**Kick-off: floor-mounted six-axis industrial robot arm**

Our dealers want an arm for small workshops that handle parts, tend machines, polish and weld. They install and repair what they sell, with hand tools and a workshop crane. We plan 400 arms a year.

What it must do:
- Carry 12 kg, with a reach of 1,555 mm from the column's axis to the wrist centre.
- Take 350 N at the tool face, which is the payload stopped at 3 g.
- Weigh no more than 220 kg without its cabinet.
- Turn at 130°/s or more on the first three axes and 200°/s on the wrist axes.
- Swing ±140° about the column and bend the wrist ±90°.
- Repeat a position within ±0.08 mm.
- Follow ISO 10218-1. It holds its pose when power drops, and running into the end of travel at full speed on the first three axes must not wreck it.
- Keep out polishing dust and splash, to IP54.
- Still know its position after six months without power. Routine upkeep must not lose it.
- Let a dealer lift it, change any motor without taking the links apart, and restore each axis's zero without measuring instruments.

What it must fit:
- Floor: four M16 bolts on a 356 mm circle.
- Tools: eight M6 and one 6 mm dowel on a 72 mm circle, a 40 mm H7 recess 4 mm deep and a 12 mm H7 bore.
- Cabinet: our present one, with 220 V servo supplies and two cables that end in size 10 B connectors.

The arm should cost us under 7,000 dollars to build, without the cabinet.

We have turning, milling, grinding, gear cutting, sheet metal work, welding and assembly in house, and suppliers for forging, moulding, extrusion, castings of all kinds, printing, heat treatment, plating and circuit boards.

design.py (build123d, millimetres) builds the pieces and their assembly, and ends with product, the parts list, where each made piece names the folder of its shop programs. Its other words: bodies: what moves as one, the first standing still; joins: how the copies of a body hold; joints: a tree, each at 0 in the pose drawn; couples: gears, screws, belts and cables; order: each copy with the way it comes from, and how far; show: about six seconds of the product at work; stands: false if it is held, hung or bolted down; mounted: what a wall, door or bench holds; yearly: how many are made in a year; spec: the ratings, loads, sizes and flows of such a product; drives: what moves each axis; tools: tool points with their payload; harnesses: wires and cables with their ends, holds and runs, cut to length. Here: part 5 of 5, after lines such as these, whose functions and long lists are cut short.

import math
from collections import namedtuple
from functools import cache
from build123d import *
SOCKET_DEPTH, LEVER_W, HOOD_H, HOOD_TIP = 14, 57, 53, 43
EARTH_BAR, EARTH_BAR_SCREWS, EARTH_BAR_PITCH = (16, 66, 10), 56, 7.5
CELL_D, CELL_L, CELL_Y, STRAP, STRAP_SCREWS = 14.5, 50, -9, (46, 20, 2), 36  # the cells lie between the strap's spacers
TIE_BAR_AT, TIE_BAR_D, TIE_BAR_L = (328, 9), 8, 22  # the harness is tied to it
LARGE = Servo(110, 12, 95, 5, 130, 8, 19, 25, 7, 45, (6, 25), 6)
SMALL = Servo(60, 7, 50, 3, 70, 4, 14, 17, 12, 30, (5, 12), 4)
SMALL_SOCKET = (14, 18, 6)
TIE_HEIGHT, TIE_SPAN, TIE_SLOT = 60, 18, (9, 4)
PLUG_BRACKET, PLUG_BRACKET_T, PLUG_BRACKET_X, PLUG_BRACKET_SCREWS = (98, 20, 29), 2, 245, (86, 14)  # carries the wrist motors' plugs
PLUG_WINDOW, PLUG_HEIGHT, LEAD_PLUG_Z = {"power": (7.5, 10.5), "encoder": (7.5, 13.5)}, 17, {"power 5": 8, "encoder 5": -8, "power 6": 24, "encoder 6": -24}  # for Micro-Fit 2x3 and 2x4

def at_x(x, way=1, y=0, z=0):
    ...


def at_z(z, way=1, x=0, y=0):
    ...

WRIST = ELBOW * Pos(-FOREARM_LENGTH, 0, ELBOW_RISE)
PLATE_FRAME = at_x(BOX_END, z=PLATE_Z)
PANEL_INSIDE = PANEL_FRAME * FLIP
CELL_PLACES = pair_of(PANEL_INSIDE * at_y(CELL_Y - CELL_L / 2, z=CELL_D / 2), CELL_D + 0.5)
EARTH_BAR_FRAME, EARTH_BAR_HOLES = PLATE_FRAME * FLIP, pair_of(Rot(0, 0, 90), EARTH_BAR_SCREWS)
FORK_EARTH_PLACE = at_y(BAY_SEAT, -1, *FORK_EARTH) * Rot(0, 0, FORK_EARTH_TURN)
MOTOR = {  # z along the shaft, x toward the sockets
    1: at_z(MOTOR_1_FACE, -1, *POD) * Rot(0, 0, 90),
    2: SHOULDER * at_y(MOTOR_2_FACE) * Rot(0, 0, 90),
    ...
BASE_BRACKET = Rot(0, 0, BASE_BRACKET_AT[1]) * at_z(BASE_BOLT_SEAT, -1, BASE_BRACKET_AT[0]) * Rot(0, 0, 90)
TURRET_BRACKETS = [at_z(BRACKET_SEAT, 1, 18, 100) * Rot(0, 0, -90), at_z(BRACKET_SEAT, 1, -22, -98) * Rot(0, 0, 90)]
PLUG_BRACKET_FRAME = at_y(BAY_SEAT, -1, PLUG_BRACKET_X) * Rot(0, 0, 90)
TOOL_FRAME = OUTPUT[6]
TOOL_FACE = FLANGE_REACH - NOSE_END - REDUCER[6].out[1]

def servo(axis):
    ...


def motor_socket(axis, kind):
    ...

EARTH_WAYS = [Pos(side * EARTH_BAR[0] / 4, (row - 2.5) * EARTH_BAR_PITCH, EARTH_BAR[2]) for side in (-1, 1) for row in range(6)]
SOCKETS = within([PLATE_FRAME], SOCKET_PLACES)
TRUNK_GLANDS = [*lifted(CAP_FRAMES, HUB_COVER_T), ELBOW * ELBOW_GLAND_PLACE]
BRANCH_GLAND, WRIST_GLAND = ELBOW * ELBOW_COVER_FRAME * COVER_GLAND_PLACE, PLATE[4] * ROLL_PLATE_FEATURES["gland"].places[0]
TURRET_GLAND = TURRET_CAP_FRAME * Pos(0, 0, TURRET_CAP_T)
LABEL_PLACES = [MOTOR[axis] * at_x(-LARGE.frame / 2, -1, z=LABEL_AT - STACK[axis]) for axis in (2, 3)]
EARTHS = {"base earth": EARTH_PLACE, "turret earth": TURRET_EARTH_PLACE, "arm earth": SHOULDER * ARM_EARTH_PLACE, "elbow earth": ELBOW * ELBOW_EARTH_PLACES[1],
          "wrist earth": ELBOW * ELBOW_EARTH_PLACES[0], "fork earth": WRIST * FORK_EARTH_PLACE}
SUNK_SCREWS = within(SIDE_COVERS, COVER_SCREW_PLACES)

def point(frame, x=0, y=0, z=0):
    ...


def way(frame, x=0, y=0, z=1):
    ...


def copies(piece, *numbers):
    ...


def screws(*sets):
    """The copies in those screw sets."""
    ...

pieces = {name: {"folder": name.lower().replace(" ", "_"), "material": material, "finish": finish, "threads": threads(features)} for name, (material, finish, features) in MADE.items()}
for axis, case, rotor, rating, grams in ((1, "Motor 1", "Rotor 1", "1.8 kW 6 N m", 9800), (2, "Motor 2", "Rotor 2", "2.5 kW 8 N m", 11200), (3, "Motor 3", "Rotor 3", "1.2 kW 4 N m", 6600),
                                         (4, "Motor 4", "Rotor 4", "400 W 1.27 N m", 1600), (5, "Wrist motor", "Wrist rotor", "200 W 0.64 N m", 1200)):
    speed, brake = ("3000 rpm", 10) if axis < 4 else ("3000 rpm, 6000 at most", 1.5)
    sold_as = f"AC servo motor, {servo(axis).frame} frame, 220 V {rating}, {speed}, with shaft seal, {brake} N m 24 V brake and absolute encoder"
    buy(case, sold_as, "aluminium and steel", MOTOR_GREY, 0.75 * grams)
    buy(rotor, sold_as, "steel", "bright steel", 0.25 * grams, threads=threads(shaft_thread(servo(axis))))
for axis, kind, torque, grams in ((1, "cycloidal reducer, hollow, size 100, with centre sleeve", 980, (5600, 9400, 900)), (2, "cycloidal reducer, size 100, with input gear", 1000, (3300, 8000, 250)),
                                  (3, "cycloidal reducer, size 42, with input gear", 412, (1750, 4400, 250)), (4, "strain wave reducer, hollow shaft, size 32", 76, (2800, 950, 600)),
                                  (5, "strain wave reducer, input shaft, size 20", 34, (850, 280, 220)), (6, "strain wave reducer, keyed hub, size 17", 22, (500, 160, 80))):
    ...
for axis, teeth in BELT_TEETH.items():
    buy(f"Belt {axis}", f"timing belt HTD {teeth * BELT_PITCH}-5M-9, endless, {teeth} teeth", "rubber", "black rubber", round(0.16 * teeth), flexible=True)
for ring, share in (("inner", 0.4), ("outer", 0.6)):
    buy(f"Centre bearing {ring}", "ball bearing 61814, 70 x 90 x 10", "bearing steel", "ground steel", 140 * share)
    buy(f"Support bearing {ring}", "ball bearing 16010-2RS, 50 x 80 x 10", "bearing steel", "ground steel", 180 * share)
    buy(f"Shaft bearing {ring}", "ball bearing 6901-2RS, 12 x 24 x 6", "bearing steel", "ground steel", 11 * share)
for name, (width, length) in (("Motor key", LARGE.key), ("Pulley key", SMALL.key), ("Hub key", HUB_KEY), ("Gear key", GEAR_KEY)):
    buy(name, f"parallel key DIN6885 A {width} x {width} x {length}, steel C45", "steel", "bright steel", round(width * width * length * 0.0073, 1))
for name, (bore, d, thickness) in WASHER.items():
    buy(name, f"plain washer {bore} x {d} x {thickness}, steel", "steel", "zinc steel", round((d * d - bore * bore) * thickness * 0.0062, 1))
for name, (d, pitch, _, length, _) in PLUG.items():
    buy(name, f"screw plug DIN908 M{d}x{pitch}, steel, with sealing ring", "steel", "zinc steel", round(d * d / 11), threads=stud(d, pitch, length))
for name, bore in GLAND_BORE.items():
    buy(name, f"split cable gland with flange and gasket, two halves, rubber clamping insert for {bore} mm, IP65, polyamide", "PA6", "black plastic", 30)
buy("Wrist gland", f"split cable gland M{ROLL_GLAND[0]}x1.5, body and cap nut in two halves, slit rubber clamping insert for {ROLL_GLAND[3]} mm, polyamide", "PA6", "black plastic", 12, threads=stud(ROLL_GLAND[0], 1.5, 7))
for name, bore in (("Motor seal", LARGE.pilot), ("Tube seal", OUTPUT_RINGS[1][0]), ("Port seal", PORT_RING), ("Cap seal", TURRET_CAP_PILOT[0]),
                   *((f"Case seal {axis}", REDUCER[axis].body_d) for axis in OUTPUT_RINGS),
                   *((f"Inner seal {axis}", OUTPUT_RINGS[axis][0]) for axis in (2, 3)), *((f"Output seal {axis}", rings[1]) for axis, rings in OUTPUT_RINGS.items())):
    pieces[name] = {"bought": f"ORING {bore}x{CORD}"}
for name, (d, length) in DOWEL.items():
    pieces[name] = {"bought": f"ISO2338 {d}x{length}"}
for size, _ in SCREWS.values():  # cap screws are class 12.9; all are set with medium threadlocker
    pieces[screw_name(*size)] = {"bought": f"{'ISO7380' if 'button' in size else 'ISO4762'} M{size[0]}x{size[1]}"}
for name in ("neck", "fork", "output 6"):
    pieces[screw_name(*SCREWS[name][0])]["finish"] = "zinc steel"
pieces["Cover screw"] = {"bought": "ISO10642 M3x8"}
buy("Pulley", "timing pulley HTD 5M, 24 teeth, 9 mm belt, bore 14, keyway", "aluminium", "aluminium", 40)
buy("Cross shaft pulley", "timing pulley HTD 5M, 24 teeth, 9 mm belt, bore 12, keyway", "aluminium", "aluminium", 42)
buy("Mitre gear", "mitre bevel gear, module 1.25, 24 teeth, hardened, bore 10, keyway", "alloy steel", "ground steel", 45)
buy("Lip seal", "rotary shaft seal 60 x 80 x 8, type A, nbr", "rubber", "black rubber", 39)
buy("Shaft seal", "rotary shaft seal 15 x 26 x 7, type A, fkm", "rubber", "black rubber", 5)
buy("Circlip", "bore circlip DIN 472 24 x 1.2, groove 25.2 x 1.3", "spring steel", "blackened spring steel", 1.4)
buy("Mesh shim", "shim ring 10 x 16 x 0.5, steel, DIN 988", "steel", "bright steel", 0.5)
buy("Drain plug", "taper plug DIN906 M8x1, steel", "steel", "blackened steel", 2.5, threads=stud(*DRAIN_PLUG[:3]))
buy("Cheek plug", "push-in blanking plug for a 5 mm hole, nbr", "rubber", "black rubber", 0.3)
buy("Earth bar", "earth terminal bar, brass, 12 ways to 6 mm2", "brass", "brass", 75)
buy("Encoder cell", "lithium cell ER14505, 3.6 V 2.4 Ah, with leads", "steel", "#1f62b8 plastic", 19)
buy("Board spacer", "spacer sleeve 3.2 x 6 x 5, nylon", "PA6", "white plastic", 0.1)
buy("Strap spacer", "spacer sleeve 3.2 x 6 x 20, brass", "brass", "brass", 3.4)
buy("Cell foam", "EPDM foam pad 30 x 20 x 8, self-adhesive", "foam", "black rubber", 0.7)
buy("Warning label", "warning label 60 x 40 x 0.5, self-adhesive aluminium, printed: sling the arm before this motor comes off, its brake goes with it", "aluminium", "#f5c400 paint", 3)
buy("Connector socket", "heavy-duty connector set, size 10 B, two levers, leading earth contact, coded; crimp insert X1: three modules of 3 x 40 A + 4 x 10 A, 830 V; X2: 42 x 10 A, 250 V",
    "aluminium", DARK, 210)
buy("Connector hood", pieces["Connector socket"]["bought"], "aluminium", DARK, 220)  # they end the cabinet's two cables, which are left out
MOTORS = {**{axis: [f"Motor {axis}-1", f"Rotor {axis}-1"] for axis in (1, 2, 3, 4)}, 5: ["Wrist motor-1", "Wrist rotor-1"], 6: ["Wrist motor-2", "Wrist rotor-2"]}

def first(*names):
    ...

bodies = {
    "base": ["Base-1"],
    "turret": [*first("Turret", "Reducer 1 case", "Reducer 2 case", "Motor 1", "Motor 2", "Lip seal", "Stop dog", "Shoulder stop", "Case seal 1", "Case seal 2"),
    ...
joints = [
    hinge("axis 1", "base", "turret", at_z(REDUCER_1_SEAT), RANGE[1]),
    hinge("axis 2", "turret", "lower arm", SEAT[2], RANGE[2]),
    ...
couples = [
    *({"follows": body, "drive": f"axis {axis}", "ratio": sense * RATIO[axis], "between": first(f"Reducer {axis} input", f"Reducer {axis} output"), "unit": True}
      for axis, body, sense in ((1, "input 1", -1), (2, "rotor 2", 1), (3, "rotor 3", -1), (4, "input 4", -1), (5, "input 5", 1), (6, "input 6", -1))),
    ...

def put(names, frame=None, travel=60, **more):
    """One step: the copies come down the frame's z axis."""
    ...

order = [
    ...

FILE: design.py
    *(put(f"Cover screw-{k}", place, 12) for k, place in enumerate(SUNK_SCREWS, 1)),
    *(put(f"Warning label-{k}", place, 20) for k, place in enumerate(LABEL_PLACES, 1)),
    put(copies("Connector hood", 1, 2), PLATE_FRAME),
]

# ---------------------------------------------------------------- wiring
# The cabinet holds the six servo amplifiers with their fuses, the brake relays and the stop circuit, which cuts the amplifiers' supply and drops the brakes.
# X1, power:  3 x 220 V from each amplifier to its motor. Axes 1 to 3 draw 6, 9 and 5 A, at peak 18, 27 and 15 A, through 40 A contacts, which crimp 1.5 mm2;
#             axes 4 to 6 draw 2.4, 1.4 and 1.4 A, at peak 7.2, 4.2 and 4.2 A, through 10 A contacts.
# X2, signal: 5 V 0.15 A and an RS-485 pair from each amplifier to its absolute encoder, in a screened cable;
#             24 V from each brake relay to its brake: 0.9 A on axes 1 to 3, 0.3 A on axes 4 to 6.
# Earth: from both sockets' leading contacts to the earth bar, and from there to each motor, the base, turret, lower arm and elbow; from the elbow to the fork.
#        The stud on the base takes the site's 10 mm2 bond.
# Battery board: 3.6 V from two cells, each through a resettable fuse and a diode, to the encoders' turn counters: 0.04 mA each, inside the encoder cables' screens.
# The harnesses are finished and tested on the bench. The wrist's plugs in under the elbow cover, and the wrist motors' leads at a bracket under a side cover.
# Over axes 1 to 4 the wires lie loose in a soft, closed sleeve that twists with them, and the bundle itself is clamped on both sides of each axis.
PHASES = {1: (1.5, 6), 2: (1.5, 9), 3: (1.5, 5), 4: (0.5, 2.4), 5: (0.5, 1.4), 6: (0.5, 1.4)}  # mm2, A
MOTOR_PLUGS = {LARGE: {"power": "M23 6", "brake": "M12 2", "encoder": "M12 8"}, SMALL: {"power": "Mini-Fit 2x3", "encoder": "Nano-Fit 2x4"}}
LEAD_PLUGS = {"power": "Micro-Fit 2x3", "encoder": "Micro-Fit 2x4"}
PLUG_EXITS = {1: (-0.6, 0, -0.8), 2: (1, 0, 0)}
CONTACT_PITCH, MODULE_PITCH, POWER_PITCH, EARTH_CONTACT = (4.6, 7.6), 14.7, 9, (0, 29)
ENCODER_CORES = (("5V", "red"), ("0V", "black"), ("SD+", "green"), ("SD-", "violet"), ("SCREEN", "grey"))
BACKUP_CORES, BRAKE_CORES = (("BAT+", "orange"), ("BAT-", "blue")), (("+", "yellow"), ("-", "white"))
BOND = "1.5 mm2 PTFE flex 600 V green-yellow"


def base_socket(k, contacts, amps):
    frame = SOCKETS[k - 1] * at_z(-SOCKET_DEPTH, -1)
    return {"on": f"Connector socket-{k}", "by": "ferrule", "at": point(frame), "out": way(frame), "pins": {str(pin): point(frame, *at) for pin, at in contacts.items()},
            "amps": amps, "keyed": "coding pins"}


def module_contacts(row):
    """Three phases in each of the three modules of X1."""
    return {3 * module + k + 1: ((k - 1) * POWER_PITCH, (module - 1 + row / 4) * MODULE_PITCH) for module in range(3) for k in range(3)}


def earth_lug(name, out):
    return {name: {"on": screws(name)[0], "by": "ring M5", "at": point(EARTHS[name]), "out": out, "row": way(EARTHS[name])}}


def motor_ends(*axes):
    ends = {}
    for axis in axes:
        for kind, plug in MOTOR_PLUGS[servo(axis)].items():
            mouth = MOTOR[axis] * motor_socket(axis, kind)
            end = ends[f"{kind} {axis}"] = {"on": MOTORS[axis][0], "by": plug, "at": point(mouth), "out": way(mouth), "row": way(MOTOR[axis]), "keyed": f"sleeve marked {axis}"}
            if axis in PLUG_EXITS:
                end.update(exit=list(PLUG_EXITS[axis]), row=list(Vector(way(mouth)).cross(Vector(PLUG_EXITS[axis]))))
            if axis == 3:  # these plugs go through the port of the elbow cover as it is put on
                end["after"] = "Branch gland-1"
    return ends


def wrist_plugs(side, other):
    """One half of the two inline pairs behind the elbow's gland."""
    return {name: {"by": plug, "body": "elbow", "at": point(TRUNK_GLANDS[2], 2, y, -42), "out": [0, side, 0], "row": [1, 0, 0], "mates": f"{other}.{name}"}
            for name, plug, y in (("wrist power", "Micro-Fit 2x6", 7), ("wrist signal", "Nano-Fit 2x7", -5))}


def lead_plug(kind, axis, side, other):
    """One half of the pair that ends a wrist motor's lead; the harness's half latches in the plug bracket."""
    name, frame = f"{kind} {axis}", WRIST * PLUG_BRACKET_FRAME
    return {name: {"by": LEAD_PLUGS[kind], **({"on": "Plug bracket-1"} if side > 0 else {"body": "forearm"}), "at": point(frame, LEAD_PLUG_Z[name], PLUG_BRACKET_T, PLUG_HEIGHT),
                   "out": [side, 0, 0], "row": [0, 1, 0], "mates": f"{other}.{name}", "keyed": f"sleeve marked {axis}"}}


def pins(end, before, count):
    return [f"{end}.{before + k}" for k in range(1, count + 1)]


def power_wires(axis, starts, ends):
    """Three phases, earth and the brake's pair."""
    area, amps = PHASES[axis]
    grade = f"{area} mm2 PTFE flex 600 V"
    leads = [(f"{phase}{axis}", f"{grade} {colour}", amps) for phase, colour in zip("UVW", ("brown", "black", "grey"))] + [("PE", f"{grade} green-yellow", 0)]
    leads += [(f"BRAKE{axis}{pole}", f"AWG24 PTFE flex 600 V {colour}", 0.9 if axis < 4 else 0.3) for pole, colour in BRAKE_CORES]
    return [[net, start, end, *wire] for (net, *wire), start, end in zip(leads, starts, ends)]


def encoder_cores(axis):
    return [(f"{net} {axis}", colour) for net, colour in ENCODER_CORES] + list(BACKUP_CORES)


def encoder_cable(axis, start, end):
    return {"kind": "7x0.14 screened twisted-pair robot cable", "d": 4.2, "from": start[0], "to": end[0],
            "cores": [[net, str(start[1] + k), str(end[1] + k), colour, 0.15] for k, (net, colour) in enumerate(encoder_cores(axis), 1)]}


def base_pins(axis):
    return [*pins("X1" if axis < 4 else "X1 wrist", 3 * ((axis - 1) % 3), 3), f"earth bar.{axis}", *pins("X2", 7 * axis - 2, 2)]


def motor_pins(axis):
    return pins(f"power {axis}", 0, 4) + pins(f"brake {axis}", 0, 2) if axis < 4 else pins(*POWER_END[axis], 6)


def stripped_cores(axis):
    """Where an encoder cable's jacket ends, its cores go on to X2 and to the battery board."""
    ends = [*pins("X2", 7 * axis - 7, 5), f"backup.{axis}", f"backup.{axis + 6}"]
    return [[net, start, end, f"0.14 mm2 {colour}", 0.15] for (net, colour), start, end in zip(encoder_cores(axis), pins("jackets", 7 * axis - 7, 7), ends)]


def tie(copy, frame, along, x=0, y=0, z=0):
    return {"tie": copy, "at": point(frame, x, y, z), "along": along}


def sleeved(*via):
    return {"via": list(via), "cover": "sleeve"}


POWER_END = {axis: (f"power {axis}", 0) if axis < 5 else ("wrist power", 6 * (axis - 5)) for axis in PHASES}
SIGNAL_END = {axis: (f"encoder {axis}", 0) if axis < 5 else ("wrist signal", 7 * (axis - 5)) for axis in PHASES}
SIGNAL_CONTACTS = {7 * column + row + 1: ((column - 2.5) * CONTACT_PITCH[0], (row - 3) * CONTACT_PITCH[1]) for column in range(6) for row in range(7)}  # a column for each axis
arm_harness = {
    "name": "Arm", "after": screws("fork earth")[0],
    "ends": {
        "X1": base_socket(1, {**module_contacts(1), 10: EARTH_CONTACT}, 40),
        "X1 wrist": base_socket(1, module_contacts(-1), 10),
        "X2": base_socket(2, {**SIGNAL_CONTACTS, 43: EARTH_CONTACT}, 10),
        "earth bar": {"on": "Earth bar-1", "by": "ferrule", "at": point(EARTH_BAR_FRAME, z=EARTH_BAR[2]), "out": way(EARTH_BAR_FRAME),
                      "pins": {str(k): point(EARTH_BAR_FRAME * place) for k, place in enumerate(EARTH_WAYS, 1)}},
        "jackets": {"by": "strip", "at": [172, 17, 66], "along": [-1, -0.3, 0]},
        "backup": {"board": "Battery board-1", "ref": "J3"},
        **earth_lug("base earth", [-1, 0, 0]), **earth_lug("turret earth", [0, 1, 0]), **earth_lug("arm earth", [1, 0, 0]), **earth_lug("elbow earth", [0, 0, 1]),
        **motor_ends(1, 2, 3, 4), **wrist_plugs(1, "Wrist"),
    },
    "holds": {
        "box": {"at": [128, 4, 66], "along": [-1, -0.3, 0]},
        "base tie": tie("Cable bracket-1", BASE_BRACKET, way(BASE_BRACKET, 1, 0, 0), 0, -11, TIE_HEIGHT),
        "turret gland": {"by": "Turret gland-1", "at": point(TURRET_GLAND, z=16), "along": way(TURRET_GLAND)},
        "arm tie": tie("Cable bracket-2", TURRET_BRACKETS[0], [0, 1, 0], 0, -8, TIE_HEIGHT),
        "motor tie": tie("Cable bracket-3", TURRET_BRACKETS[1], [0, -1, 0], 0, -7, TIE_HEIGHT),
        **{name: {"by": f"Trunk gland-{k}", "at": point(frame, z=10), "along": way(frame, z=sense)}
           for k, (name, frame, sense) in enumerate(zip(("shoulder gland", "arm gland", "elbow gland"), TRUNK_GLANDS, (-1, 1, -1)), 1)},
        "cover gland": {"by": "Branch gland-1", "at": point(BRANCH_GLAND, z=10), "along": way(BRANCH_GLAND)},
    },
    "runs": [
        ["X1", 122, "box"], ["X1 wrist", 120, "box"], ["earth bar", 108, "box"], ["X2", 70, "jackets", 45, "box", 112, "base tie"], ["backup", 90, "jackets"], ["base earth", 90, "box"],
        # a loop round axis 1 lies on the tray and shares the turn with the rise
        sleeved("base tie", 900, [0, -108, 50], [-78, -78, 28], [-110, 0, 23], [-76, 76, 23], [0, 100, 23], [55, 55, 30], [42, 5, 65], [5, 0, 120], [0, 0, 170], [0, 0, 270], "turret gland"),
        sleeved("turret gland", 175, [-5, -35, 368], "motor tie"),
        sleeved("motor tie", 230, "power 1"), sleeved("motor tie", 250, "brake 1"), sleeved("motor tie", 285, "encoder 1"),
        sleeved("motor tie", 200, "power 2"), sleeved("motor tie", 240, "brake 2"), sleeved("motor tie", 275, "encoder 2"),
        sleeved("turret gland", 180, [4, 35, 370], "arm tie"), ["arm tie", 110, "turret earth"],
        sleeved("arm tie", 600, [20, 240, 320], [-70, 375, 375], "shoulder gland"),
        sleeved("shoulder gland", 750, [-155, 158, 480], [-145, 165, 580], [-120, 168, 800], [-135, 162, 975], [-152, 146, 1040], "arm gland"),
        sleeved("arm gland", 700, [-155, 320, 1070], [-143, 420, 1180], [-130, 290, 1280], "elbow gland"),
        ["shoulder gland", 110, "arm earth"], ["elbow gland", 100, "elbow earth"],
        ["elbow gland", 135, [-100, 45, 1245], "power 4"], ["elbow gland", 150, [-95, 50, 1248], "encoder 4"],
        ["elbow gland", 47, "wrist power"], ["elbow gland", 46, "wrist signal"], sleeved("elbow gland", 160, "cover gland"),
        sleeved("cover gland", 220, "power 3"), sleeved("cover gland", 260, "brake 3"), sleeved("cover gland", 295, "encoder 3"),
    ],
    "wires": [["PE", "X1.10", "earth bar.7", "4 mm2 flex green-yellow"], ["PE", "X2.43", "earth bar.8", BOND], ["PE", "earth bar.9", "base earth.1", "4 mm2 flex green-yellow"],
              *(["PE", f"earth bar.{k}", f"{name} earth.1", BOND] for k, name in enumerate(("turret", "arm", "elbow"), 10)),
              *(wire for axis in PHASES for wire in power_wires(axis, base_pins(axis), motor_pins(axis)) + stripped_cores(axis))],
    "cables": [encoder_cable(axis, ("jackets", 7 * axis - 7), SIGNAL_END[axis]) for axis in PHASES],
}
wrist_harness = {
    "name": "Wrist", "after": screws("fork earth")[0],
    "ends": {**wrist_plugs(-1, "Arm"), **earth_lug("wrist earth", [0, 0, 1]), **earth_lug("fork earth", way(FORK_EARTH_PLACE, 1, 0, 0)),
             **{name: end for axis in (5, 6) for kind in LEAD_PLUGS for name, end in lead_plug(kind, axis, 1, f"Motor {axis} {kind} lead").items()}},
    "holds": {"roll gland": {"by": "Wrist gland-1", "at": point(WRIST_GLAND, z=8), "along": way(WRIST_GLAND, z=-1)}, "fork tie": tie("Fork-1", WRIST, [-1, 0, 0], TIE_BAR_AT[0])},
    "runs": [["wrist power", 62, "roll gland"], ["wrist signal", 63, "roll gland"], ["wrist earth", 110, "roll gland"],
             sleeved("roll gland", 390, "fork tie"),  # slack for the twist of axis 4, too little to reach the neck's wall
             *(["fork tie", 125, plug] for plug in LEAD_PLUG_Z), ["fork tie", 105, "fork earth"]],
    "wires": [["PE", "wrist earth.1", "fork earth.1", BOND], *(wire for axis in (5, 6) for wire in power_wires(axis, motor_pins(axis), pins(f"power {axis}", 0, 6)))],
    "cables": [encoder_cable(axis, SIGNAL_END[axis], (f"encoder {axis}", 0)) for axis in (5, 6)],
}


def motor_lead(axis, kind, length, *via):
    name, outlet = f"{kind} {axis}", MOTOR[axis] * motor_socket(axis, kind) * at_x(-SMALL_SOCKET[0] / 2, -1, z=-SMALL_SOCKET[2] / 2)
    return {"name": f"Motor {axis} {kind} lead", "after": screws("plate 6")[0],
            "ends": {"motor": {"on": MOTORS[axis][0], "by": "lead", "at": point(outlet), "out": way(outlet), "row": [0, 1, 0], "pitch": 1.6}, **lead_plug(kind, axis, -1, "Wrist")},
            "runs": [["motor", length, *(point(WRIST, *spot) for spot in via), name]],
            **({"wires": power_wires(axis, pins("motor", 0, 6), pins(name, 0, 6))} if kind == "power" else {"cables": [encoder_cable(axis, ("motor", 0), (name, 0))]})}


motor_leads = [motor_lead(5, "power", 125, (200, -25, 22)), motor_lead(5, "encoder", 160, (200, -20, 12)), motor_lead(6, "power", 105, (204, -42, 30)), motor_lead(6, "encoder", 130, (192, -48, 6))]
cell_leads = [
    {"name": f"Cell {k} lead", "after": screws("board")[0],
     "ends": {"cell": {"on": f"Encoder cell-{k}", "by": "lead", "at": point(place, 0, -CELL_D / 2, CELL_L - 8), "out": way(PANEL_INSIDE), "row": [1, 0, 0], "pitch": 2},
              "plug": {"board": "Battery board-1", "ref": f"J{k}"}},  # either cell suits either socket
     "runs": [["cell", 40, "plug"]], "wires": [[f"CELL{k}", "cell.1", "plug.1", "AWG26 red", 0.001], ["BAT-", "cell.2", "plug.2", "AWG26 black", 0.001]]}
    for k, place in enumerate(CELL_PLACES, 1)]

product = {
    "name": "Six-axis industrial robot arm, 12 kg",
    "yearly": 400,
    "pieces": pieces,
    "bodies": bodies,
    "joins": [
        ["Lip seal-1", "Turret-1", "press"], ["Tube liner-1", "Cable tube-1", "press"], ["Support bearing inner-1", "Trunnion-1", "press"], ["Cheek plug-1", "Fork-1", "press"],
        *([f"Centre bearing inner-{k}", "Reducer 1 input-1", "press"] for k in (1, 2)),
        *([copy, housing, "press"] for k, housing in enumerate(first("Trunnion", "Nose ring"), 1) for copy in (f"Shaft bearing outer-{2 * k - 1}", f"Shaft seal-{k}")),
        *([pin, seat, "press"] for pin, seat in zip([*copies("Link dowel", 1, 2), *first("Stop dowel", "Centring pin")], first("Output ring", "Fork", "Lower arm", "Wrist head"))),
        ["Circlip-1", "Trunnion-1", "snap"], ["Circlip-2", "Nose ring-1", "snap"], ["Cell foam-1", "Battery strap-1", "glue"],
        ["Warning label-1", "Motor 2-1", "glue"], ["Warning label-2", "Motor 3-1", "glue"],
    ],
    "joints": joints,
    "couples": couples,
    "drives": [  # motor torque x ratio x efficiency, or the reducer's rating where that is lower
        {"joint": f"axis {axis}", "by": MOTORS[axis], "rated": rated, "peak": peak, "speed": speed, "brake": True, **({"with": "axis 5"} if axis == 6 else {})}
        for axis, rated, peak, speed in ((1, 550, 1650, 148), (2, 775, 2320, 148), (3, 385, 1030, 148), (4, 67, 200, 360), (5, 34, 74, 225), (6, 22, 43, 360))],
    "tools": [{"on": "Tool flange-1", "at": point(TOOL_FRAME, z=TOOL_FACE), "payload_kg": 12}],
    "harnesses": [arm_harness, wrist_harness, *motor_leads, *cell_leads],
    "order": order,
    "show": [
        {"move": {"axis 1": 50, "axis 2": -45, "axis 3": 10, "axis 5": -55}, "seconds": 1.3},
        {"move": {"axis 2": -10, "axis 3": 20, "axis 5": -100, "axis 6": 180}, "seconds": 1},
        {"move": {"axis 1": -45, "axis 4": 100, "axis 5": 45}, "seconds": 1.4},
        {"move": {"axis 1": -70, "axis 2": -35, "axis 3": -15, "axis 4": 0, "axis 5": -40, "axis 6": -180}, "seconds": 1.4},
        {"move": {f"axis {axis}": 0 for axis in MOTOR}, "seconds": 1.3},
    ],
    "stands": False,
    "mounted": ["Base-1"],
    "spec": {"grams": 196000, "volts": 220,
             "loads": [{"on": "Tool flange-1", "newtons": 350, "way": [0, 0, -1], "at": point(TOOL_FRAME, z=TOOL_FACE)}]},  # the payload, stopped at 3 g
}
